A supplier of motion axes sells to a large builder of assembly machines. Its contract is reopened every year, so each motor must drop into mounts and onto cables that already exist. It needs a compact AC servo motor with a holding brake and a position encoder. The brake must hold a raised load whenever power is lost. The motor runs all day indoors, near coolant and washdown, on a separate drive in a cabinet.

The maker builds small electric motors in series. Its shop can fold insulating film only by hand, and it has little labour to spare for that.

| Need | Target or limit |
|---|---|
| Volume | 40,000 a year |
| Rated output | 200 W: 0.64 N·m at 3000 rpm |
| Peak torque; top speed | 1.91 N·m; 6000 rpm |
| Supply | 200 V three-phase from the drive; brake 24 V DC ±10% |
| Brake, unpowered | holds 1.27 N·m |
| Encoder | 20 bits a turn, serial |
| Shaft load | 245 N sideways at the middle of the shaft end; 98 N along it, either way |
| Bearing life | 20,000 h at 3000 rpm under the side load |
| Flange | 60 mm square; pilot 50 h7 × 3 mm; four M4 screws on a 70 mm circle, tightened from behind |
| Shaft end | 11 h6, ending 30 mm in front of the mounting face; key 4 × 4 × 18 mm; M4 thread 8 mm deep |
| Cable plugs | power, four pins; brake, two; encoder, seven; all on one side |
| Length behind the mounting face | 130 mm at most |
| Height over the axis, without plugs | 55 mm at most |
| Mass | 1.5 kg at most |
| Sealing | IP67 with plugs fitted, except at the shaft |
| Surroundings | full rating at 40 °C, on an aluminium plate of 130 × 120 × 12 mm |

---

**What the limits leave**

The flange fixes a 60 mm square, and the M4 screws must be reached from behind. Each long corner of the body therefore gets a flute of 5.5 mm radius, centred on its screw. Inside that outline, 130 mm of length has to hold stator, brake, two bearings and encoder.

The side load acts 15 mm in front of the mounting face. The bearing centres lie 6.8 and 98.8 mm behind it, so the front bearing carries 245 × 113.8 / 92 = 303 N. This load sets its life. Bending is mild: where the 11 mm end meets its step, 245 × 13.5 / 131 mm³ gives 25 MPa. Tripled for notches that is 75 MPa, against some 250 MPa that C45 endures in rotating bending.

**Getting 0.64 N·m from a short rotor**

The rotor is 28.4 mm across and 34.65 mm long. Rated torque asks for a shear in the air gap of 640 / (π/2 × 28.4² × 34.65) = 0.015 N/mm², or 15 kPa, which the heat test must confirm.

Ferrite magnets have about 0.4 T of remanence against 1.3 T for neodymium. At the same current they would need a stack some 113 mm long and a body of about 205 mm, so I use neodymium. Ten arcs 2.4 mm thick sit between ribs on the laminated core, under 0.1 mm of glass tape. At 6000 rpm the 42 g of magnets put 0.042 × 0.0129 × 628² / 2π = 34.0 N into the tape, about 10 MPa.

**A closed stator ring, wound through its slots**

Twelve separate tooth segments would be easier to wind and would hold more copper. They would also put twelve joints in the magnetic path, and the assembled ring would have to stay round for a gap of 0.4 mm. I choose closed laminations, 99 sheets of 0.35 mm.

The price is a 1.6 mm lane between coils for a 1.2 mm winding needle. Even so, 59 turns of 0.475 mm wire fit each tooth and fill 70% of a 19.4 mm² coil side. I estimate 0.45 N·m/A when warm: 1.5 A covers the rated torque and 6.5 A crest the peak, with 167 V between phases at 6000 rpm. These figures are still to be tested.

Each slot needs a film liner, 480,000 a year. The shop folds film by hand, so the liners are bought ready creased. Moulded insulators cover the stack's ends. The rear one carries twelve terminal pins and a ring-shaped board that joins the coils in star.

**Where to split the housing**

One cast can from flange to encoder would save a seam and an O-ring. It would also put the connection board some 45 mm down the can when the phase leads are soldered. I split the body 62.5 mm behind the mounting face, which leaves the board 4.6 mm below an open end.

The stator housing is then a prismatic tube, extruded in 6063-T6 without draft and bored for the stack. Round the stack it keeps 3 mm of wall on the flats and 2.5 mm at the flutes; at the rear seat, 2 and 1.5 mm. The stack is shrunk in with 0.09 mm of interference.

The flange and brake housing have ribs, bosses and an end wall, so both are die-cast in A380. They carry draft, and 0.4 mm of stock on the faces that are turned.

**A brake that holds without power**

Six springs push an armature against a friction disc, and the disc against a fixed plate. Each spring gives about 24 N, 145 N in all. With two faces at a mean radius of 17.25 mm and a friction of 0.4, the torque is 2 × 0.4 × 145 × 0.01725 = 2.0 N·m. The rated 1.27 N·m holds down to a friction of 0.26. A single face would need 290 N for the same torque, more than the 230 N I expect from the coil at 21.6 V when hot.

Three spacers set the gap of 0.15 mm, so their ends are ground. The disc slides on a 20 mm square hub. The hub is sintered, because the square, the flat in its bore and the lead-ins all come from the press tools; only the bore is broached. Hub play and armature play together let the braked shaft rock about 0.7° each way.

**Bearings and the path of thrust**

The front bearing is a 6002. With C = 5.6 kN, (5600/303)³ million turns at 3000 rpm is 35,000 h before fatigue. Grease life at the housing's 107 °C isn't shown: it must be worked out, and the grease chosen to suit, before release. A shoulder in the flange takes outward thrust.

Inward thrust passes through the inner ring's press fit to a circlip. An interference of 0.01 mm gives about 30 MPa on 15π × 8 mm; at a friction of 0.1 that holds 1.1 kN against 98 N.

The rear 6000 floats against a wave washer, which lies flat after 0.3 mm. That is half the encoder's gap, so a blow on the shaft cannot drive the glass disc into the sensor.

**Twenty bits behind a brake**

A million separate marks on a track of 12.3 mm radius would be less than 0.08 µm apart. Instead, a glass disc carries 512 lines, and the board interpolates each period 2048-fold: 512 × 2048 = 2²⁰. The sensor stands 0.6 mm from the disc.

The disc is centred optically on its hub. The hub is turned to match the magnets, and one screw clamps it. The board is shifted onto the tracks before its screws are tightened.

**Sheet parts, mouldings and leads**

At 40,000 a year, laminations, armature, fixed plate and lid justify dies. Insulators, bobbin, receptacles and encoder housing are moulded in glass-filled PBT. The front insulator and the bobbin have their gates on flats, to clear a close bore. Bearings, magnets, O-rings, circlip, wave washer and screws are bought.

No cable leaves the body. Phase leads drop through a slot to the connection board, brake leads run down a notch in the magnet body, and a five-wire harness plugs into the encoder board. The earth lead has its own screw on bare metal.

**Order of building, and of repair**

The wound stator goes into its housing, is wired and potted, and is screwed to the flange. The brake slides onto the finished rotor, and the rear bearing keeps it there. The rotor is then pressed into the front bearing while a sleeve backs the inner ring, so no press force crosses the balls. Brake housing, encoder and lid follow from the rear.

The harness can be reached under the lid, and the encoder once its housing is off. The brake cannot be changed without pulling the rear bearing.

**Check against the brief**

| Target | Verdict |
|---|---|
| 0.64 and 1.91 N·m, 3000 and 6000 rpm, 200 V | to be tested; estimates meet them |
| Brake 1.27 N·m; release at 24 V −10% | 2.0 N·m calculated at a friction of 0.4; both to be tested |
| 20 bits, serial | 1,048,576 counts by design; the interpolation is to be tested |
| Side load and thrust | met: 75 MPa in the shaft end against some 250 MPa; the press fit holds 1.1 kN against 98 N |
| Bearing life | fatigue met, 35,000 h against 20,000 h; grease life open |
| Flange and shaft end | met: 60 mm square, pilot 50 h7 × 3, four M4 holes on 70 mm; shaft 11 h6 × 30, key 4 × 4 × 18, M4 × 8 |
| Three plugs on one side | met: four, two and seven pins on top; fit to the existing cables is still to be checked on their plugs' drawings |
| Length | met: 126.5 mm over the lid screws, of 130 mm |
| Height over the axis | met: 47.7 mm, of 55 mm |
| Mass | 1.47 kg calculated, of 1.5 kg; to be weighed |
| IP67 | to be tested; the NBR seals need a grade rated for 107 °C |
| Full rating at 40 °C | to be tested on a bright plate, with the brake at 26.4 V; the estimate of 121 °C in the winding is too near 130 °C to settle it |
| 40,000 a year | to be tested; the processes suit it |

Mass has the least margin, 0.03 kg. Heat is the least certain, and it sets the length of the stack. The brief does not promise a black mounting plate, so I reckon with a bright one. A phase has 2.85 Ω at 120 °C, and the copper loses 3 × 1.5² × 2.85 = 19 W. I allow 9 W for the iron and 9 W for brake coil, bearings and encoder, 37 W in all. The motor sheds about 0.31 W/K and the plate 0.034 m² × 7.2 W/m²K = 0.24 W/K. The housing then stands 37 / 0.55 = 67 K above the air, and the winding some 14 K above the housing: 121 °C, against 130 °C for class B. At 107 °C the housing burns skin, so a guard or warning label must be added; the model has neither. A stack of 69 sheets, with 85 turns of 0.4 mm wire on each tooth, would be 10.5 mm shorter and 0.17 kg lighter, but would lose 30 W in the copper and reach some 145 °C. The estimate is rough, so the motor must carry the full rating on a bright plate before release. There is no sensor in the winding, so the drive must work out its temperature from the current. The encoder board reaches some 97 °C and needs chips rated for 125 °C.

Full outward thrust all the time, on top of the side load, would cut the front bearing's life to about 15,000 h. The brake has no adjustment: I expect it to release until wear has opened the gap to 0.27 mm. That suits holding, not repeated stopping. Power lost in motion makes it stop the load, so the number of such stops it bears has to be worked out. Between its screws the lid lifts by some 0.08 mm, which leaves the gasket 18% of squeeze.

design.py (build123d, millimetres) builds the pieces and their assembly, and ends with product, the parts list, where each made piece names the folder of its shop programs. Its other words: bodies: what moves as one, the first standing still; joins: how the copies of a body hold; joints: a tree, each at 0 in the pose drawn; after: joints that move first; flexible: thin and springy; stops: copies that meet at the end of a range; springs: their two ends; cables: drawn only; order: each copy with the way it comes from, and how far; show: about six seconds of the product at work; stands: false if it is held, hung or bolted down; mounted: what a wall, door or bench holds; carries: the load of its use; yearly: how many are made in a year; spec: the ratings, loads, sizes and flows of such a product; drives: what moves each axis; tools: tool points with their payload; tolerances: datums, sizes and fits that matter, by piece. Part 1 of 2:

FILE: design.py
"""AC servo motor, 200 W, 3000 rpm, 60 mm flange, with holding brake and 20-bit optical encoder.

Pieces on the axis are built with z toward the rear, y up and x toward the brake receptacle's side.
A station (..._AT) is a distance behind the mounting face.
"""

import functools
import math

from build123d import *


# ---- Frame ----
FRAME = 60
AXIS_HEIGHT = FRAME / 2
FLANGE_T, SEAM_AT, REAR_AT, LID_AT = 6.5, 62.5, 103.5, 123.1
FLUTE, FLUTE_R, EDGE_R = 19.25, 5.5, 1.5  # corner flutes, which let a key reach the mounting screws
TIE_CIRCLE, TIE_ANGLE = 62, 32  # flange screws, long screws and lid screws
COVER_ANGLE = 90 - TIE_ANGLE  # screws of the encoder housing
STOCK = 0.4  # on the machined faces of die castings
LEAD_IN = 0.3
TAP_DRILL = {2: 1.6, 2.5: 2.05, 3: 2.5, 4: 3.3}
CLEAR = {2: 2.4, 2.5: 2.9, 3: 3.4}

# ---- Flange: pilot 50 h7 and four holes for M4 on a circle of 70 ----
FLANGE_R, FLANGE_DRAFT, FLANGE_EDGE = 4, 2, 0.4
REAR_EDGE = 0.3  # what facing leaves of the cast chamfers round the plate's back and its mounting holes
PILOT_D, PILOT_H = 50, 3
MOUNT_CIRCLE, MOUNT_D, MOUNT_EDGE = 70, 4.5, 0.2
RECESS_D, RECESS_FLOOR, THROAT_D = 28, 1, 18  # the recess takes an optional oil seal, 14 x 28 x 4
RECESS_MOUTH = (29.4, 1.5)
NOTCH_W, NOTCH_DEPTH, SPRING_WASHER = 6.6, 4.2, (3.1, 5.6, 1)  # DIN 7980 washers under the flange screws
FRONT_BORE, FRONT_SPIGOT_END, FRONT_BOSS_END = 53, 10.5, 13.6
# The 6002 (C 5.6 kN) takes 303 N of the rated side load and lasts 35,000 h at 3000 rpm; 15,000 h with the full thrust outward as well.
FRONT_BEARING, REAR_BEARING = (15, 32, 9), (10, 26, 8)  # 6002 and 6000: bore, outside, width
FRONT_BEARING_AT, REAR_BEARING_AT, RING_RELIEF = 2.3, 94.8, (26, 0.3)
WASHER_ROOM = 0.6  # after a blow on the shaft the wave washer lies flat at half the sensor's gap
CLIP_AT, CLIP_GROOVE_D, CLIP_GROOVE_W, CLIP_T = FRONT_BEARING_AT + FRONT_BEARING[2], 33.7, 1.3, 1.2  # DIN 472 for a bore of 32
SPIGOT_PLAY, CORD, GROOVE_W, GROOVE_DEPTH, GROOVE_FROM = 0.04, 1, 1.4, 0.75, 0.9

# ---- Stator housing ----
SHELL_L = SEAM_AT - FLANGE_T
FINE_GROOVES, FINE_FROM, FINE_PITCH, FINE_W, FINE_DEPTH = 6, 12, 0.8, 0.6, 0.07
STATOR_D, STACK_END, SHEETS, SHEET = 54, 52, 99, 0.35  # so long a stack keeps the winding within class B on a bright plate
STACK_L = SHEETS * SHEET
STACK_AT = STACK_END - STACK_L
EASED_BORE, REAR_BORE, REAR_BORE_AT = 54.4, 56, 58.7
TIE_THREAD, TIE_DRILL = 10.5, 13.5
LEAD_SLOT_R, LEAD_SLOT_BACK = 2.3, 4.5  # from the live pins' axes to the slot's front and ends, and to its rear

# ---- Stator, 12 slots, and rotor, 10 poles ----
SLOTS, POLES = 12, 10
SHRINK_FIT = 0.09  # half of it is left when the housing is hot
STATOR_TURN = 12  # brings the phase leads between two terminal pins
STATOR_BORE, TOOTH_W, TIP_BACK, YOKE_FACE, MOUTH_W, SLOT_R, TIP_R = 29.2, 3.8, 15.5, 24.2, 2.1, 0.45, 0.3
LINER_T, LINER_PLAY, LINER_FROM = 0.2, 0.02, 14.75  # the liner turns into the slot's mouth, to 0.2 short of the bore
END_PLATE_T, END_PLATE_D, END_BORE, RIM_H, CHEEK_D, CHEEK_H = 1, 52.6, 29.4, 4.5, 31.4, 2.5
GATE_FLAT = 0.6  # deeper than the gate's vestige is high
STACK_PEG_CIRCLE, STACK_PEG, STACK_HOLE_D = 51, (1.3, 2), 1.4
# A coil's side has 19.4 mm2, of which 59 turns of 0.475 wire (0.54 over grade 2 enamel) fill 70%; a needle of 1.2 runs in the lane between two coils.
COIL_FROM, COIL_TO, NEEDLE_LANE, WIRE_D = 15.75, 23.95, 1.6, 0.475
TERMINAL_R, TERMINAL_D, TERMINAL_L, TERMINAL_FOOT = 25.2, 0.8, 5.3, 1
WRAP_AT, WRAP_H, WRAP_NOTCH_W = 3.3, 1.2, 2.4  # where the wire is wrapped round its pin, over the stack's end
POTTING_BORE, POTTING_H, POTTING_CAP = 30, 5, (51.2, 7.7)
STAR_BOARD_AT, STAR_BOARD_T, STAR_BOARD_D, STAR_BOARD_BORE, STAR_HOLE_D = 56.9, 1, 53, 31, 1.1
STAR_PEG, STAR_PEG_D = (24.8, 3.5), 1.1  # one peg clocks the board
PHASE_PAD_Y, LEAD_D, LEAD_GAP_W = 24.6, 1, 8  # the gap lets the phase leads through the insulator's rim
CORE_BORE, CORE_D, RIB_W, RIB_H, MAGNET_T, BINDING_T = 16, 23.4, 1, 0.6, 2.4, 0.1
BALANCE_BORE, BALANCE_D, BALANCE_T = CORE_BORE - 0.03, 27, 3
CORE_SEAT_END = STACK_END + BALANCE_T + 0.5

# ---- Shaft: end 11 h6 x 30, key DIN 6885 4 x 4 x 18, tapped M4 x 8 ----
SHAFT_D, SHAFT_OUT, SEAL_D, SEAL_FROM = 11, 30, 14, -1.5
KEY_W, KEY_L, KEYWAY_L, KEYWAY_DEPTH = 4, 18, 20, 2.5
KEYWAY_W = KEY_W - 0.02  # P9
TIP_THREAD, TIP_DRILL = 8, 11
ROTOR_TURN = 115  # the key points away and down
SHOULDER_D, COLLAR_AT, COLLAR_D = 17.5, 14, 19.5
CORE_FLAT, WAIST_D, HUB_SEAT_D, HUB_FLAT, TAIL_D, STUB_D = 7.3, 15.5, 14, 6.1, 12, 6
PRESS, HUB_PRESS, JOURNAL_FIT, STUB_PLAY, RELIEF_W, RELIEF_DEPTH = 0.03, 0.03, 0.01, 0.01, 1, 0.2
STUB_AT, SHAFT_END, STUB_THREAD, STUB_DRILL = 103.5, 111.5, 7, 9.5

# ---- Brake ----
BRAKE_TURN = -25  # brings the coil's leads under their receptacle
BRAKE_D, BRAKE_BORE, BRAKE_L, BRAKE_SEAT_AT = 50, 13, 23, 94
POLE_AT = BRAKE_SEAT_AT - BRAKE_L
COIL_ROOM, COIL_ROOM_DEPTH, LEAD_WAY_W, LEAD_WAY_R = (25, 38), 19, 4, 22
SPACER_CIRCLE, BRAKE_CIRCLE, BRAKE_ANGLE = 44, 42.5, 30  # spacers and springs; the screws from the housing
BRAKE_THREAD, BRAKE_DRILL = 7, 9.5
AIR_GAP, ARMATURE_T, LINING_T, PLATE_T = 0.15, 3, 3, 2
LINING_STOCK = 0.3  # lining, armature and spacers are cut to 0.01 or 0.02, so that the gap holds 0.11 to 0.19
ARMATURE_AT = POLE_AT - AIR_GAP - ARMATURE_T
LINING_AT = ARMATURE_AT - LINING_T
PLATE_AT = LINING_AT - PLATE_T
ARMATURE_D, ARMATURE_BORE, PLATE_BORE, LINING_D, LINING_BOSS, LINING_RELIEF = 49, 15, 31, 38, (29.5, 3), 0.5
SPACER_D, SPACER_BORE, SPACER_L, SPACER_PLAY = 5, 3.2, POLE_AT - LINING_AT, 0.15
SPRINGS, SPRING_D, SPRING_WIRE, SPRING_COILS, SPRING_FREE, POCKET_D, POCKET_DEPTH = 6, 4, 0.7, 10, 15.7, 4.3, 12
HUB_AT, HUB_L, HUB_SQUARE, HUB_R, HUB_PLAY, HUB_LEAD_IN = 60, 7, 20, 3, 0.12, 0.6  # braked, the shaft rocks 0.7 degrees each way
PUNCH_LAND = 0.2  # the flat at the foot of a sintered chamfer
BOBBIN_L, BOBBIN_WALL, BOBBIN_PLAY = 18.4, 0.9, 0.2
BOBBIN_ROOT_R, BOBBIN_MOUTH_R = 0.5, 1.5  # where the cheeks meet the tube: on the winding's side, and in the bore
BOBBIN_FLAT = 0.4  # with the play, deeper than the gate's vestige is high

# ---- Brake housing ----
HOUSING_L, HOUSING_DRAFT = REAR_AT - SEAM_AT, 0.75
REAR_SPIGOT_L, MOUTH_CHAMFER, BRAKE_SEAT_L = 3.2, 0.6, 7.5
END_SPIGOT_D, END_WALL_AT, END_BORE_D, END_FLOOR_AT = 48, 105.5, 20, 101.5
COVER_THREAD, COVER_DRILL = 7, 9.5
PAD_X, PAD_AT, PAD, PAD_H, PAD_R, PAD_BLEND = 9.1, 92.5, (18.4, 16.8), 3.8, 2, 0.8
PAD_HOLE_D, PLUG_THREAD, PLUG_DRILL = 8.8, 5.5, 7.5
PAD_THREAD, PAD_DRILL = 4, 4.8  # the holes for the receptacle's screws end above a cover screw's thread

# ---- Encoder housing and lid ----
COVER_W, COVER_L, LEDGE, COVER_DRAFT, LID_T = 59, LID_AT - REAR_AT, 4.7, 0.6, 1
STEP_X, STEP_TOP, FIFTH_SCREW = (-21, 6), 33, (0, 30)
ROOM_D, ROOM_ARM, ROOM_FLOOR, WIRE_ROOM = 49.2, (51.6, 20.4), 3, (-12.3, -4.3, 29.8, 6.5)
END_CORD, END_REBATE = 1.5, (52, 1.15)
GASKET_W, LID_GASKET_W, GASKET_H, REBATE_W, REBATE_DEPTH, GASKET_LAND = 0.85, 0.8, 1.5, 1.25, 1.15, 0.8
LID_PILOT_D, LID_PILOT_DEPTH, LID_HOLE_D = 2.35, 12, 3.1
STEP_CORE = (-17.6, 30.2)  # one more pin cores the step out under the block

# ---- Encoder ----
BASE_D, BASE_T, BASE_BORE, BASE_WALL, BASE_WALL_H = 46, 2.5, 16.6, (31, 35.2), 8.5
POST_CIRCLE, POST_ANGLE, POST_D, POST_THREAD, POST_DRILL = 39, 70, 5, 6, 7.5
FOOT_CIRCLE, FOOT_ANGLE = 41, 110
TRACK_R, LAMP_ANGLE, LAMP_D, LAMP_H, LAMP_SINK = 12.3, 250, 4.6, 3.8, 1
DISC_AT, DISC_D, DISC_BORE, DISC_T = 112.5, 30, 8, 1
DISC_HUB_AT, DISC_HUB_END, DISC_HUB_D, DISC_SEAT = 106.5, 114, 10, (14, 1.5)
DISC_SHIFT, PILOT_PLAY = 0.1, 0.02  # room to centre the disc's tracks on its hub; the base's turned pilot in the housing
SENSOR_W, SENSOR_T, SENSOR_GAP = 4, 1.2, 0.6
BOARD_AT = DISC_AT + DISC_T + SENSOR_GAP + SENSOR_T
BOARD_D, BOARD_T, BOARD_BORE, BOARD_HOLE_D = 46, 1.2, 8, 2.4  # the holes leave 0.2 each way to set the sensor on its tracks
LAMP_PAD_R, LAMP_PAD_PITCH, LAMP_HOLE_D = 20, 2, 0.7
SOCKET_X, SOCKET_Y, SOCKET, SOCKET_PITCH = -8.5, 15.5, (7, 5.35, 3.2), 1

# ---- Receptacles: x along the row of pins, y toward the flange, z up ----
POWER_X, POWER_AT = 2.8, 53.1
POWER_BASE, POWER_LOBE_R, POWER_SCREW_X, POWER_WELL = (26.4, 16, 4.6), 5.2, 11, (5.6, 2.1)
POWER_SHROUD, POWER_PITCH, POWER_PLUG_HOLES = (14.6, 6.6, 4.3), 3, (22, 12)
POWER_ROOM, POWER_REBATE_W = (15.2, 12.2, 3.2), 1.05
EARTH_SCREW, EARTH_WASHER = (4.9, 3.35), (2.7, 4.8, 0.45)  # screw and terminal stand 1.5 from the nearest live cup
EARTH_TAG_D, EARTH_TAG_L, EARTH_TAG_T, EARTH_BARREL = 5, 6.2, 0.5, (1.9, 3)
SHROUD_WALL, PLASTIC_DRAFT = 0.9, 1
BRAKE_PLATE_T, BRAKE_SHROUD, BRAKE_PITCH = 2.7, (8.6, 6.6, 5.8), 2.6
BRAKE_SCREW, BRAKE_LUG_T, BRAKE_RING = (6.7, 5.9), 1.3, (10.4, 12.4)
BLOCK_X, BLOCK_AT, BLOCK = -10.3, 112.3, (20.4, 12.2, 9.5)
BLOCK_BULGE, BLOCK_KNEE, BLOCK_FOOT, BLOCK_SHROUD, BLOCK_NICK, INSERT_GRID = 1.2, 5, 3.7, (9.8, 7.4, 5.2), 0.8, (16.4, 8)
BLOCK_WELL, BLOCK_FLOOR_T, BOND_LINE, INSERT_CORE = (8.6, 6.2, 13.6), 2.5, 0.05, (2.4, 10)
SIGNAL_GRID = [(x, 1.1) for x in (-2, 0, 2)] + [(x, -1.1) for x in (-2.7, -0.9, 0.9, 2.7)]
POWER_PIN = (1, 2, 0.5, 3.4, 3.4)  # pin, collar across and high, tail, length above the collar
SIGNAL_PIN = (0.6, 1, 0.4, 3.8, 5.4)
CUP_D, CUP_BORE, CUP_DEPTH = 1.5, 0.8, 2.2  # the power pin's tail is a solder cup
SLEEVE_T, SLEEVE_LAP = 0.25, 2.8
PIN_SINK, SIGNAL_SINK = 1.4, 1.1  # the collars lie so deep in the receptacles' floors
BRAKE_PIN_ROOM, BRAKE_SPIGOT_L, BRAKE_SEAL_BORE = (6, 3.6, 2), 1.2, 10


# ---------------------------------------------------------------- shared outlines and features


def polar(radius, angle):
    return radius * math.cos(math.radians(angle)), radius * math.sin(math.radians(angle))


def circle_of(diameter, count, angle=0):
    return [polar(diameter / 2, angle + 360 * k / count) for k in range(count)]


def slope(length, angle):
    return length * math.tan(math.radians(angle))


TIE_HOLES = circle_of(TIE_CIRCLE, 4, TIE_ANGLE)
COVER_HOLES = circle_of(TIE_CIRCLE, 4, COVER_ANGLE)
MOUNT_HOLES = circle_of(MOUNT_CIRCLE, 4, 45)
LID_HOLES = [*TIE_HOLES, FIFTH_SCREW]
BRAKE_HOLES = circle_of(BRAKE_CIRCLE, 3, BRAKE_ANGLE)
SPACER_HOLES = circle_of(SPACER_CIRCLE, 3, BRAKE_ANGLE)
SPRING_HOLES = circle_of(SPACER_CIRCLE, SPRINGS)
BRAKE_SCREWS = circle_of(BRAKE_CIRCLE, 3, BRAKE_ANGLE + BRAKE_TURN)
FOOT_SCREWS = circle_of(FOOT_CIRCLE, 3, FOOT_ANGLE + BRAKE_TURN)
BOARD_SCREWS = circle_of(POST_CIRCLE, 3, POST_ANGLE + BRAKE_TURN)
STACK_HOLES = circle_of(STACK_PEG_CIRCLE, 3)
TERMINALS = circle_of(2 * TERMINAL_R, SLOTS)
LAMP_PADS = [polar(LAMP_PAD_R, LAMP_ANGLE + BRAKE_TURN + side * math.degrees(LAMP_PAD_PITCH / 2 / LAMP_PAD_R)) for side in (-1, 1)]
POWER_PINS = [((k - 1.5) * POWER_PITCH, 0, POWER_ROOM[2] + PIN_SINK) for k in range(4)]  # U, V, W, earth
POWER_SCREWS = [(-POWER_SCREW_X, 0), (POWER_SCREW_X, 0)]
EARTH_PIN = POWER_PINS[3][:2]
LEAD_SLOT = (2 * (POWER_PITCH + LEAD_SLOT_R), LEAD_SLOT_R + LEAD_SLOT_BACK)
LEAD_SLOT_MIDDLE = (POWER_PINS[1][0], (LEAD_SLOT_R - LEAD_SLOT_BACK) / 2)
PHASE_X = [POWER_X + x for x, _, _ in POWER_PINS[:3]]
PHASE_PADS = [polar(math.hypot(x, PHASE_PAD_Y), math.degrees(math.atan2(PHASE_PAD_Y, x)) - STATOR_TURN) for x in PHASE_X]
BRAKE_PINS = [(side * BRAKE_PITCH / 2, 0, BRAKE_PIN_ROOM[2] + PIN_SINK) for side in (-1, 1)]
SIGNAL_PINS = [(x, y, -SIGNAL_SINK) for x, y in SIGNAL_GRID]
PAD_SCREWS = [(BRAKE_SCREW[0], -BRAKE_SCREW[1]), (-BRAKE_SCREW[0], BRAKE_SCREW[1])]
PLUG_SCREWS = [(x, -y) for x, y in PAD_SCREWS]
INSERTS = [(sx * INSERT_GRID[0] / 2, sy * INSERT_GRID[1] / 2) for sx in (-1, 1) for sy in (-1, 1)]
PAD_TOP = FRAME / 2 + PAD_H
FOOT = (Align.CENTER, Align.CENTER, Align.MIN)
HEAD = (Align.CENTER, Align.CENTER, Align.MAX)
FLIP = Rot(180, 0, 0)


def top_plane(x, height, z):
    """The seat of a receptacle on a housing."""
    return Plane(origin=(x, height, z), x_dir=(1, 0, 0), z_dir=(0, 1, 0))


def sharp(outline):
    """The vertices at which an outline has a corner."""
    found, ends = [], [(edge @ end, edge % end) for edge in outline.edges() for end in (0, 1)]
    for vertex in outline.vertices():
        ways = [way for point, way in ends if (point - Vector(vertex)).length < 1e-5]
        if len(ways) == 2 and abs(ways[0].dot(ways[1])) < 0.999:
            found.append(vertex)
    return found


def section(points):
    """Half a section through the axis, from (radius, z) or (radius, z, corner radius)."""
    with BuildSketch() as outline:
        Polygon(*[p[:2] for p in points], align=None)
        for r, z, radius in (p for p in points if len(p) == 3):
            fillet(outline.vertices().sort_by_distance((r, z, 0))[0], radius)
    return Plane.XZ * outline.sketch


def turned(points):
    with BuildPart() as body:
        revolve(section(points), Axis.Z)
    return body.part


def ring(bore, outside, height, edge=0):
    with BuildPart() as body:
        with BuildSketch():
            Circle(outside / 2)
            Circle(bore / 2, mode=Mode.SUBTRACT)
        extrude(amount=height)
        if edge:
            chamfer(body.edges().filter_by(GeomType.CIRCLE), edge)
    return body.part


def drafted(width, depth, radius, height, angle=PLASTIC_DRAFT):
    """A block with round corners that narrows from z = 0 to its height, up or down."""
    with BuildPart() as body:
        with BuildSketch():
            RectangleRounded(width, depth, radius)
        extrude(amount=height, taper=angle)
    return body.part


def core_pin(diameter, height, angle=PLASTIC_DRAFT):
    """A round pin or boss that narrows from z = 0 to its height, up or down."""
    return turned([(0, 0), (diameter / 2, 0), (diameter / 2 - slope(abs(height), angle), height), (0, height)])


def tapped_hole(size, thread, drilled):
    CounterBoreHole(TAP_DRILL[size] / 2, size / 2, thread, depth=drilled)


def fluted(width, relief=None):
    """The body's outline; relief: the angle of four screws whose heads are let into it."""
    with BuildSketch() as outline:
        Rectangle(width, width)
        with PolarLocations(0, 4):
            with Locations((FLUTE, FLUTE)):
                RectangleRounded(20, 20, FLUTE_R, align=Align.MIN, mode=Mode.SUBTRACT)
            if relief:
                x, y = polar(TIE_CIRCLE / 2, relief)
                with Locations((x - NOTCH_W / 2, y - NOTCH_W / 2)):
                    RectangleRounded(20, 20, NOTCH_W / 2, align=Align.MIN, mode=Mode.SUBTRACT)
        fillet(sharp(outline), 1 if relief else EDGE_R)
    return outline.sketch


def flatted_bore(diameter, flat):
    """For a seat of the shaft whose flat lies so far from the axis."""
    with BuildSketch() as outline:
        Circle(diameter / 2)
        with Locations((0, flat + 0.03)):
            Rectangle(diameter, 2, align=(Align.CENTER, Align.MIN), mode=Mode.SUBTRACT)
    return outline.sketch


def spigot(bore, root, end):
    """The outside of a spigot from its root to its end, with the O-ring's groove and a lead-in."""
    r, floor, way = (bore - SPIGOT_PLAY) / 2, bore / 2 - GROOVE_DEPTH, math.copysign(1, end - root)
    near, far = root + way * GROOVE_FROM, root + way * (GROOVE_FROM + GROOVE_W)
    return [(r, root), (r, near), (floor, near), (floor, far), (r, far), (r, end - way * LEAD_IN), (r - LEAD_IN, end)]


# ---------------------------------------------------------------- housings

FLANGE_PARTING, FLANGE_BACK = FLANGE_T - REAR_EDGE, FLANGE_T + STOCK
FLANGE_FRONT = [(FRAME * 0.75, 0), (PILOT_D / 2, 0), (PILOT_D / 2, 0.3 - PILOT_H), (PILOT_D / 2 - 0.3, -PILOT_H),
                (RECESS_MOUTH[0] / 2, -PILOT_H), (RECESS_MOUTH[0] / 2, RECESS_MOUTH[1] - PILOT_H), (RECESS_D / 2 + LEAD_IN, RECESS_MOUTH[1] - PILOT_H),
                (RECESS_D / 2, RECESS_MOUTH[1] - PILOT_H + LEAD_IN), (RECESS_D / 2, RECESS_FLOOR), (THROAT_D / 2, RECESS_FLOOR)]
THROAT_END = FRONT_BEARING_AT - RING_RELIEF[1]
FLANGE_SEAT = [(THROAT_D / 2, THROAT_END), (RING_RELIEF[0] / 2, THROAT_END), (RING_RELIEF[0] / 2, FRONT_BEARING_AT), (FRONT_BEARING[1] / 2, FRONT_BEARING_AT),
               (FRONT_BEARING[1] / 2, FRONT_BOSS_END - LEAD_IN), (FRONT_BEARING[1] / 2 + LEAD_IN, FRONT_BOSS_END)]
BOSS_CONE = [(17.5, FRONT_BOSS_END), (21.5, FRONT_BOSS_END - 1.2)]  # follows the potted end turns


@functools.cache
def flange_casting():
    with BuildPart() as casting:
        with Locations((0, 0, FLANGE_PARTING)):
            add(drafted(FRAME, FRAME, FLANGE_R, -FLANGE_PARTING - STOCK, FLANGE_DRAFT))
            add(drafted(FRAME, FRAME, FLANGE_R, REAR_EDGE + STOCK, 45))
        chamfer(casting.edges().group_by(Axis.Z)[0], FLANGE_EDGE + STOCK)
        with Locations((0, 0, -STOCK)):
            add(core_pin(PILOT_D + 1.1, -PILOT_H, 3))
        with Locations((0, 0, FLANGE_BACK)):
            add(core_pin(FRONT_BORE + 1.1, FRONT_SPIGOT_END - FLANGE_T, 3))
            add(core_pin(39.4, FRONT_BOSS_END - FLANGE_T, 3.2))
        # Cored ring behind the pilot, with six ribs from the bearing's boss to the spigot
        revolve(section([(19.2, FRONT_BOSS_END + STOCK), (19.85, 1, 1), (23.6, 1, 1), (24.25, FRONT_BOSS_END + STOCK)]), Axis.Z, mode=Mode.SUBTRACT)
        with Locations((0, 0, 0.5)), PolarLocations(21.8, 6):
            add(drafted(7.6, 2.8, 0.8, 8.5, 3.2))
        # Cored recess, throat and bearing seat
        revolve(section([(0, -PILOT_H - STOCK), (RECESS_D / 2 - 0.3, -PILOT_H - STOCK), (RECESS_D / 2 - 0.7, RECESS_FLOOR - STOCK, 0.8), (THROAT_D / 2 - 0.6, RECESS_FLOOR - STOCK),
                         (THROAT_D / 2 - 0.3, FRONT_BEARING_AT + 0.3), (FRONT_BEARING[1] / 2 - 0.8, FRONT_BEARING_AT + 0.3, 0.8), (FRONT_BEARING[1] / 2 - 0.25, FRONT_BOSS_END + STOCK),
                         (0, FRONT_BOSS_END + STOCK)]), Axis.Z, mode=Mode.SUBTRACT)
        # Notches for the heads of the flange screws, open to the edge
        with BuildSketch(Plane.XY.offset(NOTCH_DEPTH)):
            with PolarLocations(0, 4), Locations((TIE_HOLES[0][0] + 4, TIE_HOLES[0][1])):
                SlotCenterToCenter(8, NOTCH_W - 0.4)
        extrude(amount=-NOTCH_DEPTH - STOCK, taper=-5, mode=Mode.SUBTRACT)
        with Locations([(x, y, FLANGE_BACK) for x, y in MOUNT_HOLES]):
            add(core_pin(MOUNT_D - 0.5, -FLANGE_BACK - STOCK, 3.6), mode=Mode.SUBTRACT)
            add(core_pin(MOUNT_D + 2 * (REAR_EDGE + STOCK), -MOUNT_D / 2, 45), mode=Mode.SUBTRACT)
    return casting.part


def make_flange():
    with BuildPart() as flange:
        add(flange_casting())
        revolve(section([*FLANGE_FRONT, *FLANGE_SEAT, *BOSS_CONE, (BOSS_CONE[1][0], FRONT_SPIGOT_END), *spigot(FRONT_BORE, FLANGE_T, FRONT_SPIGOT_END)[::-1], (FRAME * 0.75, FLANGE_T)]), Axis.Z, mode=Mode.INTERSECT)
        with Locations((0, 0, CLIP_AT)):
            Cylinder(CLIP_GROOVE_D / 2, CLIP_GROOVE_W, align=FOOT, mode=Mode.SUBTRACT)
        with Locations([Pos(x, y, 0) * FLIP for x, y in MOUNT_HOLES]):
            CounterSinkHole(MOUNT_D / 2, MOUNT_D / 2 + MOUNT_EDGE, depth=FLANGE_T, counter_sink_angle=90)
        with Locations(TIE_HOLES):
            Hole(CLEAR[3] / 2)
    return flange.part


def shell_outline():
    """The extruded section: fluted corners, and two bands of fine grooves on each side."""
    with BuildSketch() as outline:
        add(fluted(FRAME))
        for turn in (0, 180):
            with Locations(Rot(0, 0, turn)), Locations([(FRAME / 2, side * (FINE_FROM + k * FINE_PITCH)) for side in (-1, 1) for k in range(FINE_GROOVES)]):
                Polygon((-FINE_DEPTH, 0), (0, -FINE_W / 2), (0, FINE_W / 2), align=None, mode=Mode.SUBTRACT)
    return outline.sketch


# From the rear: spigot seat, eased length, the stack's seat with its shoulder, and the flange's seat
SHELL_BORE = [(r, z - FLANGE_T) for r, z in [
    (REAR_BORE / 2 + 0.3, SEAM_AT), (REAR_BORE / 2, SEAM_AT - 0.7), (REAR_BORE / 2, REAR_BORE_AT), (EASED_BORE / 2, REAR_BORE_AT), (EASED_BORE / 2, STACK_END + 0.8),
    (STATOR_D / 2, STACK_END + 0.2), (STATOR_D / 2, STACK_AT), (FRONT_BORE / 2, STACK_AT), (FRONT_BORE / 2, FLANGE_T + 0.7), (FRONT_BORE / 2 + 0.3, FLANGE_T)]]


def make_stator_housing():
    with BuildPart() as shell:
        extrude(shell_outline(), SHELL_L)
        revolve(section([(0, SHELL_L), *SHELL_BORE, (0, 0)]), Axis.Z, mode=Mode.SUBTRACT)
        with Locations([Pos(x, y, 0) * FLIP for x, y in TIE_HOLES] + [Pos(x, y, SHELL_L) for x, y in TIE_HOLES]):
            tapped_hole(3, TIE_THREAD, TIE_DRILL)
        seat = top_plane(POWER_X, FRAME / 2, POWER_AT - FLANGE_T)
        with BuildSketch(seat), Locations(LEAD_SLOT_MIDDLE):
            RectangleRounded(*LEAD_SLOT, LEAD_SLOT_R)
        extrude(amount=-6, mode=Mode.SUBTRACT)
        with Locations(seat), Locations([*POWER_SCREWS, EARTH_SCREW]):
            Cylinder(2.5 / 2, 9, align=HEAD, mode=Mode.SUBTRACT)
    return shell.part


SEAT_Z, END_WALL_Z, END_FLOOR_Z = (z - SEAM_AT for z in (BRAKE_SEAT_AT, END_WALL_AT, END_FLOOR_AT))
PAD_SEAT = top_plane(PAD_X, PAD_TOP, PAD_AT - SEAM_AT)
HOUSING_MOUTH_R, WASHER_Z = 26.1, REAR_BEARING_AT + REAR_BEARING[2] + WASHER_ROOM - SEAM_AT
HOUSING_MOUTH = [(HOUSING_MOUTH_R + MOUTH_CHAMFER, -REAR_SPIGOT_L), (HOUSING_MOUTH_R - MOUTH_CHAMFER, 2 * MOUTH_CHAMFER - REAR_SPIGOT_L)]
BRAKE_SEAT = [(BRAKE_D / 2 + LEAD_IN, SEAT_Z - BRAKE_SEAT_L - LEAD_IN), (BRAKE_D / 2, SEAT_Z - BRAKE_SEAT_L), (BRAKE_D / 2, SEAT_Z), (REAR_BEARING[1] / 2 + LEAD_IN, SEAT_Z),
              (REAR_BEARING[1] / 2, SEAT_Z + LEAD_IN), (REAR_BEARING[1] / 2, WASHER_Z), (END_BORE_D / 2, WASHER_Z)]
HOUSING_REAR = [(END_BORE_D / 2, END_WALL_Z - LEAD_IN), (END_BORE_D / 2 + LEAD_IN, END_WALL_Z), (END_SPIGOT_D / 2 - LEAD_IN, END_WALL_Z), (END_SPIGOT_D / 2, END_WALL_Z - LEAD_IN),
                (END_SPIGOT_D / 2, HOUSING_L), (FRAME * 0.65, HOUSING_L)]


@functools.cache
def brake_housing_room():
    """What the die's core forms: the brake's room, the cored ring behind it and the bearing's seat."""
    seat, mouth, end = SEAT_Z - STOCK, -REAR_SPIGOT_L - STOCK, END_WALL_Z + STOCK
    with BuildPart() as room:
        revolve(section([(0, mouth), (HOUSING_MOUTH_R, mouth), (BRAKE_D / 2 + LEAD_IN, SEAT_Z - BRAKE_SEAT_L - 2.5), (BRAKE_D / 2 - 0.3, SEAT_Z - BRAKE_SEAT_L),
                         (BRAKE_D / 2 - 0.8, END_FLOOR_Z, 1), (16.6, END_FLOOR_Z, 1), (16.1, seat), (REAR_BEARING[1] / 2 - 0.3, seat),
                         (REAR_BEARING[1] / 2 - 0.85, WASHER_Z - STOCK, 0.8), (END_BORE_D / 2 - 0.3, WASHER_Z - STOCK), (END_BORE_D / 2 - 0.6, end), (0, end)]), Axis.Z)
        with Locations((0, 0, END_FLOOR_Z + 0.5)), PolarLocations(20.5, 3, BRAKE_ANGLE + BRAKE_TURN):
            add(drafted(11.4, 6.6, 1, seat - END_FLOOR_Z - 0.5, 3.5), mode=Mode.SUBTRACT)
    return room.part


@functools.cache
def brake_housing_casting():
    with BuildPart() as casting:
        extrude(Plane.XY.offset(-STOCK) * fluted(FRAME), HOUSING_L + 2 * STOCK, taper=HOUSING_DRAFT)
        with Locations((0, 0, -STOCK)):
            add(core_pin(REAR_BORE + 1.1, -REAR_SPIGOT_L, 3))
        with Locations((0, 0, HOUSING_L + STOCK)):
            add(core_pin(END_SPIGOT_D + 1, END_WALL_Z - HOUSING_L, 4))
        pad_h = PAD_H + 2.5
        flare = slope(pad_h, 2.5)
        with Locations(PAD_SEAT.offset(STOCK - pad_h)):
            add(drafted(PAD[0] + 2 * flare, PAD[1] + 2 * flare, PAD_R + flare, pad_h, 2.5))
        fillet(casting.edges(Select.NEW), PAD_BLEND)
        add(brake_housing_room(), mode=Mode.SUBTRACT)
        with Locations(PAD_SEAT.offset(STOCK)):
            add(core_pin(PAD_HOLE_D - 0.5, -15, 2.5), mode=Mode.SUBTRACT)
    return casting.part


def make_brake_housing():
    with BuildPart() as housing:
        add(brake_housing_casting())
        revolve(section([(FRAME * 0.65, 0), *spigot(REAR_BORE, 0, -REAR_SPIGOT_L), *HOUSING_MOUTH, *BRAKE_SEAT, *HOUSING_REAR]), Axis.Z, mode=Mode.INTERSECT)
        with Locations(TIE_HOLES):
            Hole(CLEAR[3] / 2)
        with Locations([(x, y, HOUSING_L) for x, y in COVER_HOLES]):
            tapped_hole(3, COVER_THREAD, COVER_DRILL)
        with Locations([(x, y, END_WALL_Z) for x, y in BRAKE_SCREWS]):
            Hole(CLEAR[3] / 2, depth=END_WALL_Z - SEAT_Z)
        with Locations([(x, y, END_WALL_Z) for x, y in FOOT_SCREWS]):
            Hole(2 / 2, depth=END_WALL_Z - END_FLOOR_Z + 1)
        with Locations(PAD_SEAT):
            Box(PAD[0] + 2, PAD[1] + 2, 1, align=FOOT, mode=Mode.SUBTRACT)
            CounterSinkHole(PAD_HOLE_D / 2, PAD_HOLE_D / 2 + LEAD_IN, depth=15, counter_sink_angle=90)
            with Locations(PAD_SCREWS):
                tapped_hole(2, PAD_THREAD, PAD_DRILL)
            with Locations(PLUG_SCREWS):
                tapped_hole(2, PLUG_THREAD, PLUG_DRILL)
    return housing.part


@functools.cache
def cover_outline():
    """Behind the ledge: reliefs for the four fixing screws, and the step that carries the receptacle."""
    with BuildSketch() as outline:
        add(fluted(COVER_W, COVER_ANGLE))
        Polygon((1 - FLUTE, 23), (STEP_X[1], 23), (STEP_X[1], STEP_TOP + 0.3), (STEP_X[0], STEP_TOP + 0.3), (STEP_X[0], 27), align=None)
        fillet([v for v in sharp(outline) if v.Y > STEP_TOP], 1.5)
        fillet(sharp(outline), 0.6)
    return outline.sketch


@functools.cache
def cover_room(grow=0):
    """The encoder's room at the lid, with the way for the harness."""
    with BuildSketch() as room:
        Circle(ROOM_D / 2)
        Rectangle(*ROOM_ARM)
        Rectangle(*ROOM_ARM, rotation=90)
        with Locations((WIRE_ROOM[0], 0)):
            Rectangle(WIRE_ROOM[1] - WIRE_ROOM[0], WIRE_ROOM[2], align=Align.MIN)
        fillet(sharp(room), 1.5)
        if grow:
            offset(amount=grow)
    return room.sketch


BLOCK_SEAT = top_plane(BLOCK_X, STEP_TOP, BLOCK_AT - REAR_AT)


@functools.cache
def cover_core():
    """The room with its draft; the harness's way ends behind the ledge."""
    with BuildPart() as core:
        extrude(Plane.XY.offset(COVER_L) * cover_room(), ROOM_FLOOR - COVER_L, taper=COVER_DRAFT)
        with Locations((0, ROOM_D / 2, WIRE_ROOM[3])):
            Box(FRAME, 10, WIRE_ROOM[3], align=(Align.CENTER, Align.MIN, Align.MAX), mode=Mode.SUBTRACT)
    return core.part


def keyed_well(play, depth):
    """The encoder receptacle's seat, down from z = 0; one filled corner keys it."""
    with BuildPart() as well:
        with BuildSketch() as outline:
            Rectangle(BLOCK_WELL[0] - 2 * play, BLOCK_WELL[1] - 2 * play)
            chamfer(outline.vertices().sort_by_distance((-BLOCK_WELL[0], BLOCK_WELL[1], 0))[0], 1)
        extrude(amount=-depth, taper=PLASTIC_DRAFT)
    return well.part


def receptacle_block():
    """It rises from the step, on which z = 0 lies, and reaches forward onto the ledge."""
    length, width, height = BLOCK
    with BuildPart() as block:
        for z, bulge, grow in ((-BLOCK_FOOT, BLOCK_BULGE, 0.4), (BLOCK_KNEE, BLOCK_BULGE, 0.15), (height, 0, 0)):
            with BuildSketch(Plane.XY.offset(z)), Locations((0, bulge / 2)):
                RectangleRounded(length + grow, width + bulge + grow, 1.6)
        loft(ruled=True)
    return block.part


def make_encoder_housing():
    with BuildPart() as housing:
        ledge, rear = Plane.XY.offset(LEDGE), Plane.XY.offset(COVER_L)
        extrude(ledge * fluted(COVER_W, TIE_ANGLE), -LEDGE, taper=COVER_DRAFT)
        extrude(ledge * cover_outline(), COVER_L - LEDGE, taper=COVER_DRAFT)
        split(bisect_by=BLOCK_SEAT, keep=Keep.BOTTOM)
        with Locations(BLOCK_SEAT):
            add(receptacle_block())
        add(cover_core(), mode=Mode.SUBTRACT)
        # Groove for the lid's gasket
        with BuildSketch(rear):
            add(cover_room(GASKET_LAND + REBATE_W))
            add(cover_room(GASKET_LAND), mode=Mode.SUBTRACT)
        extrude(amount=-REBATE_DEPTH, mode=Mode.SUBTRACT)
        # Seat for the brake housing's spigot and its O-ring
        revolve(section([(0, 0), (END_REBATE[0] / 2, 0), (END_REBATE[0] / 2, END_REBATE[1]), (END_SPIGOT_D / 2 + 0.1, END_REBATE[1]),
                         (END_SPIGOT_D / 2 + 0.1, ROOM_FLOOR), (0, ROOM_FLOOR)]), Axis.Z, mode=Mode.SUBTRACT)
        with Locations(COVER_HOLES):
            add(core_pin(CLEAR[3] + 0.1, LEDGE, COVER_DRAFT), mode=Mode.SUBTRACT)
        with Locations([(x, y, COVER_L) for x, y in (*LID_HOLES, STEP_CORE)]):
            add(core_pin(LID_PILOT_D + 0.1, -LID_PILOT_DEPTH, COVER_DRAFT), mode=Mode.SUBTRACT)
        with Locations(BLOCK_SEAT.offset(BLOCK[2])):
            add(keyed_well(0, BLOCK_WELL[2]), mode=Mode.SUBTRACT)
            with Locations(INSERTS):
                Hole(2.9 / 2, depth=3)
                add(core_pin(INSERT_CORE[0], -INSERT_CORE[1], COVER_DRAFT), mode=Mode.SUBTRACT)  # cores the block out under each insert
    return housing.part


def make_lid():
    """A steel plate: between its screws the gasket lifts it by 0.08, and keeps 18% of squeeze."""
    with BuildPart() as lid:
        with BuildSketch():
            add(cover_outline())
            offset(amount=-0.15)
        extrude(amount=LID_T)
        with Locations(LID_HOLES):
            Hole(LID_HOLE_D / 2)
    return lid.part


def make_lid_gasket():
    with BuildPart() as gasket:
        with BuildSketch():
            add(cover_room(GASKET_LAND + 0.15 + LID_GASKET_W))
            add(cover_room(GASKET_LAND + 0.15), mode=Mode.SUBTRACT)
        extrude(amount=GASKET_H)
    return gasket.part


# ---------------------------------------------------------------- stator


HALF_PITCH = 180 / SLOTS
WOUND_L = STACK_L + 2 * END_PLATE_T


@functools.cache
def slot_outline():
    """The slot between the tooth on +x and the next, with its mouth."""
    with BuildSketch() as slot:
        Polygon((TIP_BACK, TOOTH_W / 2), (YOKE_FACE, TOOTH_W / 2), (YOKE_FACE, slope(YOKE_FACE, HALF_PITCH)), (TIP_BACK, slope(TIP_BACK, HALF_PITCH)), align=None)
        mirror(about=Plane.XZ.rotated((0, 0, HALF_PITCH)))
        with Locations(Rot(0, 0, HALF_PITCH) * Pos(TIP_BACK - 0.5, 0)):
            Rectangle(5, MOUTH_W)
        fillet(slot.vertices().filter_by(lambda v: Vector(v).length > TIP_BACK).sort_by_distance(polar(TIP_BACK, HALF_PITCH))[:2], TIP_R)
        fillet([v for v in sharp(slot) if Vector(v).length > TIP_BACK], SLOT_R)
    return slot.sketch


def make_stator_lamination():
    with BuildPart() as sheet:
        with BuildSketch():
            Circle((STATOR_D + SHRINK_FIT) / 2)
            Circle(STATOR_BORE / 2, mode=Mode.SUBTRACT)
            with PolarLocations(0, SLOTS):
                add(slot_outline(), mode=Mode.SUBTRACT)
            with Locations(STACK_HOLES):
                Circle(STACK_HOLE_D / 2, mode=Mode.SUBTRACT)
        extrude(amount=SHEET)
    return sheet.part


def make_slot_liner():
    """One strip of film lines yoke, flanks, tooth tips and mouth, and runs on through both insulators' plates: no steel faces the wire."""
    with BuildPart() as liner:
        with BuildSketch():
            add(offset(slot_outline(), -LINER_PLAY, mode=Mode.PRIVATE))
            add(offset(slot_outline(), -LINER_PLAY - LINER_T, mode=Mode.PRIVATE), mode=Mode.SUBTRACT)
            with Locations(Rot(0, 0, HALF_PITCH)):
                Rectangle(2 * LINER_FROM, 2 * MOUTH_W, mode=Mode.SUBTRACT)
        extrude(amount=WOUND_L)
    return liner.part


def insulator(rim_h):
    """z = 0 lies on the stack, in whose holes three pegs locate it. The plate covers the stack's end; rim and cheeks keep the end turns on the teeth."""
    with BuildPart() as body:
        add(core_pin(END_PLATE_D, rim_h, COVER_DRAFT))
        with BuildSketch(Plane.XY.offset(END_PLATE_T)):
            RegularPolygon(YOKE_FACE + LINER_PLAY, SLOTS, major_radius=False, rotation=HALF_PITCH)
        extrude(amount=rim_h, taper=-COVER_DRAFT, mode=Mode.SUBTRACT)
        Cylinder(CHEEK_D / 2, CHEEK_H, align=FOOT)
        Hole(END_BORE / 2)
        with BuildSketch(), PolarLocations(0, SLOTS):
            add(slot_outline())
        extrude(amount=CHEEK_H, mode=Mode.SUBTRACT)
        with Locations(STACK_HOLES):
            add(core_pin(STACK_PEG[0], -STACK_PEG[1], 3))
    return body.part


@functools.cache
def make_front_insulator():
    """Its gate lies on a flat of the rim, so that the vestige clears the housing's bore."""
    with BuildPart() as body:
        add(insulator(RIM_H))
        with Locations((0, GATE_FLAT - END_PLATE_D, 0)):
            add(drafted(END_PLATE_D, END_PLATE_D, 1, RIM_H, -COVER_DRAFT), mode=Mode.SUBTRACT)
    return body.part


LEAD_GAP_PLACE = Rot(0, 0, -STATOR_TURN)
BOARD_H = STAR_BOARD_AT - STACK_END


@functools.cache
def make_rear_insulator():
    """Its rim carries the connection board, and behind each tooth a terminal pin, which is moulded in."""
    with BuildPart() as body:
        add(insulator(BOARD_H))
        with Locations(LEAD_GAP_PLACE * Pos(PHASE_X[1], YOKE_FACE + 1, END_PLATE_T)):
            add(drafted(LEAD_GAP_W, 6, 0.5, BOARD_H, -PLASTIC_DRAFT), mode=Mode.SUBTRACT)
        with Locations((0, 0, WRAP_AT)), PolarLocations(TERMINAL_R, SLOTS):
            Box(4, WRAP_NOTCH_W, BOARD_H, align=FOOT, mode=Mode.SUBTRACT)
            Hole(TERMINAL_D / 2, depth=WRAP_AT - TERMINAL_FOOT)
        with Locations((*STAR_PEG, BOARD_H)):
            add(core_pin(STAR_PEG_D, STAR_BOARD_T + 0.3, 5))
    return body.part


@functools.cache
def make_terminal_pin():
    """Its point finds the connection board's hole."""
    r = TERMINAL_D / 2
    return turned([(0, 0), (r, 0), (r, TERMINAL_L - 0.4), (r - 0.25, TERMINAL_L), (0, TERMINAL_L)])


@functools.cache
def make_coil():
    """59 turns round the tooth on +x; z = 0 is the middle of the stack. The winder wraps one end round the pin behind the tooth.
    The other runs on into the next coil of its pair, which is wound the other way"""
    window = TOOTH_W + 2 * (LINER_PLAY + LINER_T + 0.01), WOUND_L
    wrap = STACK_L / 2 + WRAP_AT
    with BuildPart() as coil:
        for x in (COIL_FROM, COIL_TO):
            build = slope(x, HALF_PITCH) - NEEDLE_LANE / 2 / math.cos(math.radians(HALF_PITCH)) - window[0] / 2
            with BuildSketch(Plane.YZ.offset(x)):
                RectangleRounded(window[0] + 2 * build, window[1] + 2 * build, build)
        loft(ruled=True)
        Box(2 * STATOR_D, *window, mode=Mode.SUBTRACT)
        fillet(coil.edges().filter_by(Axis.Z).filter_by_position(Axis.Y, -window[0] / 2 - 0.01, window[0] / 2 + 0.01), SLOT_R - LINER_T)
        with BuildSketch(Plane.YZ.offset(COIL_TO)), Locations((0, wrap + WRAP_H / 2)):
            Circle(WIRE_D / 2)
        extrude(amount=TERMINAL_R - COIL_TO - (TERMINAL_D + WIRE_D) / 2)
        with Locations((TERMINAL_R, 0, wrap)):
            add(ring(TERMINAL_D + 0.02, TERMINAL_D + 2 * WIRE_D, WRAP_H))
    return coil.part


def potting(outline, insulator, coil):
    """Resin between the end turns and the housing; z = 0 lies on the stack. It fills the slots too"""
    with BuildPart() as resin:
        revolve(section(outline), Axis.Z)
        add(insulator, mode=Mode.SUBTRACT)
        with Locations((0, 0, -STACK_L / 2)), PolarLocations(0, SLOTS):
            add(coil, mode=Mode.SUBTRACT)
    return resin.part


def make_front_potting():
    outline = [(POTTING_BORE / 2, END_PLATE_T), (FRONT_BORE / 2, END_PLATE_T), (FRONT_BORE / 2, POTTING_H), (COIL_TO, POTTING_H), (POTTING_BORE / 2, CHEEK_H + 0.3)]
    return potting(outline, make_front_insulator(), FLIP * make_coil())


def make_rear_potting():
    """It buries the connection board with its pins and the ends of the phase leads, and closes the inner ends of the power screws' holes."""
    (cap_d, cap_h), within = POTTING_CAP, END_PLATE_D / 2 - 0.2
    wall = [(r, z + FLANGE_T - STACK_END) for r, z in SHELL_BORE[5:3:-1]]
    outline = [(POTTING_BORE / 2, END_PLATE_T), (within, END_PLATE_T), (within, 0), (STATOR_D / 2, 0), *wall, (EASED_BORE / 2, cap_h - (EASED_BORE - cap_d) / 2),
               (cap_d / 2, cap_h), (POTTING_BORE / 2, cap_h)]
    with BuildPart() as resin:
        add(potting(outline, make_rear_insulator(), make_coil()))
        with Locations((0, 0, BOARD_H)):
            add(ring(STAR_BOARD_BORE, STAR_BOARD_D, STAR_BOARD_T), mode=Mode.SUBTRACT)
        with Locations([(x, y, TERMINAL_FOOT) for x, y in TERMINALS]):
            Cylinder(TERMINAL_D / 2 + 0.05, TERMINAL_L, align=FOOT, mode=Mode.SUBTRACT)
        with Locations([LEAD_GAP_PLACE * Pos(x, PHASE_PAD_Y - LEAD_D / 2 - 0.1) for x in PHASE_X]):
            Box(LEAD_D + 0.2, 5, BOARD_H, align=(Align.CENTER, Align.MIN, Align.MIN), mode=Mode.SUBTRACT)
    return resin.part


def make_connection_board():
    with BuildPart() as board:
        add(ring(STAR_BOARD_BORE, STAR_BOARD_D, STAR_BOARD_T))
        with Locations(TERMINALS + PHASE_PADS):
            Hole(STAR_HOLE_D / 2)
        with Locations(STAR_PEG):
            Hole((STAR_PEG_D + 0.2) / 2)
    return board.part


# ---------------------------------------------------------------- rotor

FRONT_SHOULDER = FRONT_BEARING_AT + FRONT_BEARING[2]
KEYWAY_FLOOR = SHAFT_D / 2 - KEYWAY_DEPTH
# (diameter, from, to), from the tip to the collar and from the collar to the encoder's end
SHAFT_FRONT = [(SHAFT_D, -SHAFT_OUT, SEAL_FROM), (SEAL_D, SEAL_FROM, FRONT_BEARING_AT - 0.5), (FRONT_BEARING[0] + JOURNAL_FIT, FRONT_BEARING_AT - 0.5, FRONT_SHOULDER),
               (SHOULDER_D, FRONT_SHOULDER, COLLAR_AT), (COLLAR_D, COLLAR_AT, STACK_AT)]
SHAFT_REAR = [(CORE_BORE + PRESS, STACK_AT, CORE_SEAT_END), (WAIST_D, CORE_SEAT_END, HUB_AT), (HUB_SEAT_D + HUB_PRESS, HUB_AT, HUB_AT + HUB_L), (TAIL_D, HUB_AT + HUB_L, REAR_BEARING_AT),
              (REAR_BEARING[0] + JOURNAL_FIT, REAR_BEARING_AT, STUB_AT), (STUB_D - STUB_PLAY, STUB_AT, SHAFT_END)]
# (diameter, from, width): grinding reliefs
SHAFT_GROOVES = [(d - 2 * RELIEF_DEPTH, start, RELIEF_W) for d, start in (
    (FRONT_BEARING[0], FRONT_SHOULDER - RELIEF_W), (STUB_D, STUB_AT), (REAR_BEARING[0], REAR_BEARING_AT), (HUB_SEAT_D, HUB_AT), (CORE_BORE, STACK_AT))]
TIP_CHAMFER, STEP_CHAMFER, SHOULDER_R = 0.5, 0.2, 1

def make_shaft():
    """z = 0 lies in the mounting face."""
    outline = [(0, -SHAFT_OUT), (SHAFT_D / 2 - TIP_CHAMFER, -SHAFT_OUT), (SHAFT_D / 2, TIP_CHAMFER - SHAFT_OUT), (SHAFT_D / 2, SEAL_FROM, SHOULDER_R)]
    for d, start, end in SHAFT_FRONT[1:]:
        outline += [(d / 2 - STEP_CHAMFER, start), (d / 2, start + STEP_CHAMFER), (d / 2, end)]
    for d, start, end in SHAFT_REAR:
        outline += [(d / 2, start), (d / 2, end - STEP_CHAMFER), (d / 2 - STEP_CHAMFER, end)]
    with BuildPart() as shaft:
        revolve(section([*outline, (0, SHAFT_END)]), Axis.Z)
        for d, start, width in SHAFT_GROOVES:
            with Locations((0, 0, start)):
                add(ring(d, d + 2, width), mode=Mode.SUBTRACT)
        with BuildSketch(top_plane(0, KEYWAY_FLOOR, -SHAFT_OUT)):
            SlotOverall(2 * KEYWAY_L, KEYWAY_W, rotation=90)
        extrude(amount=KEY_W, mode=Mode.SUBTRACT)
        with Locations(top_plane(0, HUB_FLAT, HUB_AT + HUB_L / 2)):  # drives the brake hub
            Box(HUB_SEAT_D, HUB_L, 3, align=FOOT, mode=Mode.SUBTRACT)
        with Locations(top_plane(0, CORE_FLAT, (STACK_AT + HUB_AT) / 2)):  # clocks the rotor's sheets and takes their torque
            Box(CORE_BORE, HUB_AT - STACK_AT, 3, align=FOOT, mode=Mode.SUBTRACT)
        with Locations(Pos(0, 0, -SHAFT_OUT) * FLIP):
            tapped_hole(4, TIP_THREAD, TIP_DRILL)
            CounterSinkHole(1, 2.3, depth=2, counter_sink_angle=60)
        with Locations((0, 0, SHAFT_END)):
            tapped_hole(3, STUB_THREAD, STUB_DRILL)
    return shaft.part


def make_key():
    """One round end; z = 0 lies on the keyway's floor."""
    with BuildPart() as key:
        with BuildSketch():
            Circle(KEY_W / 2)
            Rectangle(KEY_W, KEY_L - KEY_W / 2, align=(Align.CENTER, Align.MIN))
        extrude(amount=KEY_W)
        chamfer(key.edges().filter_by(Plane.XY), 0.2)
    return key.part


@functools.cache
def rotor_outline():
    """Ten ribs space the magnets."""
    with BuildSketch() as outline:
        Circle(CORE_D / 2)
        with PolarLocations(CORE_D / 2, POLES, 180 / POLES):
            RectangleRounded(2 * RIB_H, RIB_W, 0.25)
    return outline.sketch


def make_rotor_lamination():
    with BuildPart() as sheet:
        extrude(rotor_outline(), SHEET)
        extrude(flatted_bore(CORE_BORE, CORE_FLAT), SHEET, mode=Mode.SUBTRACT)
    return sheet.part


def make_balance_ring():
    """It holds the sheets against the shaft's collar, and is spot-drilled to balance the rotor."""
    bore, outside = BALANCE_BORE / 2, BALANCE_D / 2
    return turned([(bore + LEAD_IN, 0), (outside, 0), (outside, BALANCE_T), (bore, BALANCE_T), (bore, LEAD_IN)])


def make_magnet():
    with BuildPart() as magnet:
        revolve(section([(CORE_D / 2 + 0.02, 0), (CORE_D / 2 + MAGNET_T, 0), (CORE_D / 2 + MAGNET_T, STACK_L), (CORE_D / 2 + 0.02, STACK_L)]).rotate(Axis.Z, -180 / POLES), Axis.Z, 360 / POLES)
        with PolarLocations(CORE_D / 2, POLES, 180 / POLES):
            Box(3 * MAGNET_T, RIB_W + 0.1, STACK_L, align=FOOT, mode=Mode.SUBTRACT)
        chamfer(magnet.edges().filter_by(Axis.Z).group_by(Axis.X)[-1], 0.8)  # thinner edges lessen cogging
    return magnet.part


def make_binding():
    return ring(CORE_D + 2 * MAGNET_T, CORE_D + 2 * (MAGNET_T + BINDING_T), STACK_L)


# ---------------------------------------------------------------- brake

BODY_PLAY = 0.2


def coil_room_outline():
    """The coil's groove, and the way out for its leads."""
    with BuildSketch() as outline:
        Circle(COIL_ROOM[1] / 2)
        Rectangle(LEAD_WAY_W, BRAKE_D, align=(Align.CENTER, Align.MIN))
        Circle(COIL_ROOM[0] / 2, mode=Mode.SUBTRACT)
    return outline.sketch


def magnet_outline():
    """A notch runs down the rim to the back: the leads lie in it while the housing slides over."""
    with BuildSketch() as outline:
        Circle((BRAKE_D - BODY_PLAY) / 2)
        with Locations((0, LEAD_WAY_R)):
            RectangleRounded(LEAD_WAY_W, 10, 0.5, align=(Align.CENTER, Align.MIN), mode=Mode.SUBTRACT)
        Circle(BRAKE_BORE / 2, mode=Mode.SUBTRACT)
    return outline.sketch


def make_magnet_body():
    """z = 0 is the pole face."""
    with BuildPart() as body:
        extrude(magnet_outline(), BRAKE_L)
        extrude(coil_room_outline(), COIL_ROOM_DEPTH, mode=Mode.SUBTRACT)
        with Locations(SPRING_HOLES):
            Cylinder(POCKET_D / 2, POCKET_DEPTH, align=FOOT, mode=Mode.SUBTRACT)
        with Locations([Pos(x, y, 0) * FLIP for x, y in SPACER_HOLES] + [Pos(x, y, BRAKE_L) for x, y in BRAKE_HOLES]):
            tapped_hole(3, BRAKE_THREAD, BRAKE_DRILL)
    return body.part


BOBBIN_BORE, BOBBIN_D = COIL_ROOM[0] + BOBBIN_PLAY, COIL_ROOM[1] - 2 * BOBBIN_PLAY
BOBBIN_CORE_R = BOBBIN_BORE / 2 + BOBBIN_WALL + 0.1
WINDING = [(BOBBIN_CORE_R, BOBBIN_WALL + 0.2, BOBBIN_ROOT_R), (BOBBIN_D / 2, BOBBIN_WALL), (BOBBIN_D / 2, BOBBIN_L - BOBBIN_WALL),
           (BOBBIN_CORE_R, BOBBIN_L - BOBBIN_WALL - 0.2, BOBBIN_ROOT_R)]


def make_bobbin():
    """Its gate lies on a flat of the cheeks, so that the vestige clears the magnet body."""
    with BuildPart() as bobbin:
        revolve(section([(BOBBIN_BORE / 2, 0, BOBBIN_MOUTH_R), (BOBBIN_D / 2, 0), WINDING[1], WINDING[0], WINDING[3], WINDING[2], (BOBBIN_D / 2, BOBBIN_L),
                         (BOBBIN_BORE / 2 + 0.18, BOBBIN_L, BOBBIN_MOUTH_R)]), Axis.Z)
        with Locations((0, -BOBBIN_D / 2, 0)):
            Box(BOBBIN_D, 2 * BOBBIN_FLAT, BOBBIN_L, align=FOOT, mode=Mode.SUBTRACT)
    return bobbin.part


def make_brake_coil():
    with BuildPart() as coil:
        revolve(section(WINDING), Axis.Z)
        Cylinder(BOBBIN_D / 2 - 0.3, BOBBIN_L, align=FOOT, mode=Mode.INTERSECT)
    return coil.part


def make_brake_spring():
    return ring(SPRING_D - 2 * SPRING_WIRE, SPRING_D, POCKET_DEPTH + AIR_GAP)


def notched(diameter, width):
    """A disc with a notch at each of the three spacers."""
    with BuildSketch() as outline:
        Circle(diameter / 2)
        with PolarLocations(SPACER_CIRCLE / 2 + 4, 3, BRAKE_ANGLE):
            SlotCenterToCenter(8, width, mode=Mode.SUBTRACT)
        fillet(sharp(outline), 1)
    return outline.sketch


def armature_outline():
    """Its notches slide on the spacers and take the braking torque."""
    return notched(ARMATURE_D, SPACER_D + SPACER_PLAY)


def make_armature():
    with BuildPart() as armature:
        extrude(armature_outline(), ARMATURE_T)
        Hole(ARMATURE_BORE / 2)
    return armature.part


def lining_blank():
    """z = 0 rubs on the fixed plate; the boss lengthens the square that rides on the hub. The rear face is relieved, so that both rub near the rim only."""
    with BuildPart() as disc:
        add(core_pin(LINING_D, LINING_T + LINING_STOCK))
        Cylinder(LINING_BOSS[0] / 2, LINING_BOSS[1], align=HEAD)
        with BuildSketch() as square:
            RectangleRounded(HUB_SQUARE + HUB_PLAY, HUB_SQUARE + HUB_PLAY, HUB_R)
        extrude(square.sketch, -LINING_BOSS[1], mode=Mode.SUBTRACT)
        extrude(square.sketch, LINING_T + LINING_STOCK, taper=-PLASTIC_DRAFT, mode=Mode.SUBTRACT)
        chamfer(disc.faces().sort_by(Axis.Z)[0].inner_wires()[0].edges(), HUB_LEAD_IN)
        with Locations((0, 0, LINING_T + LINING_STOCK)):
            add(core_pin(PLATE_BORE, -LINING_STOCK - LINING_RELIEF, 15), mode=Mode.SUBTRACT)
    return disc.part


def make_friction_disc():
    with BuildPart() as disc:
        add(lining_blank())
        split(bisect_by=Plane.XY.offset(LINING_T), keep=Keep.BOTTOM)
    return disc.part


def make_fixed_plate():
    with BuildPart() as plate:
        extrude(notched(BRAKE_D, SPACER_BORE), PLATE_T)
        Hole(PLATE_BORE / 2)
    return plate.part


def make_spacer():
    return ring(SPACER_BORE, SPACER_D, SPACER_L)
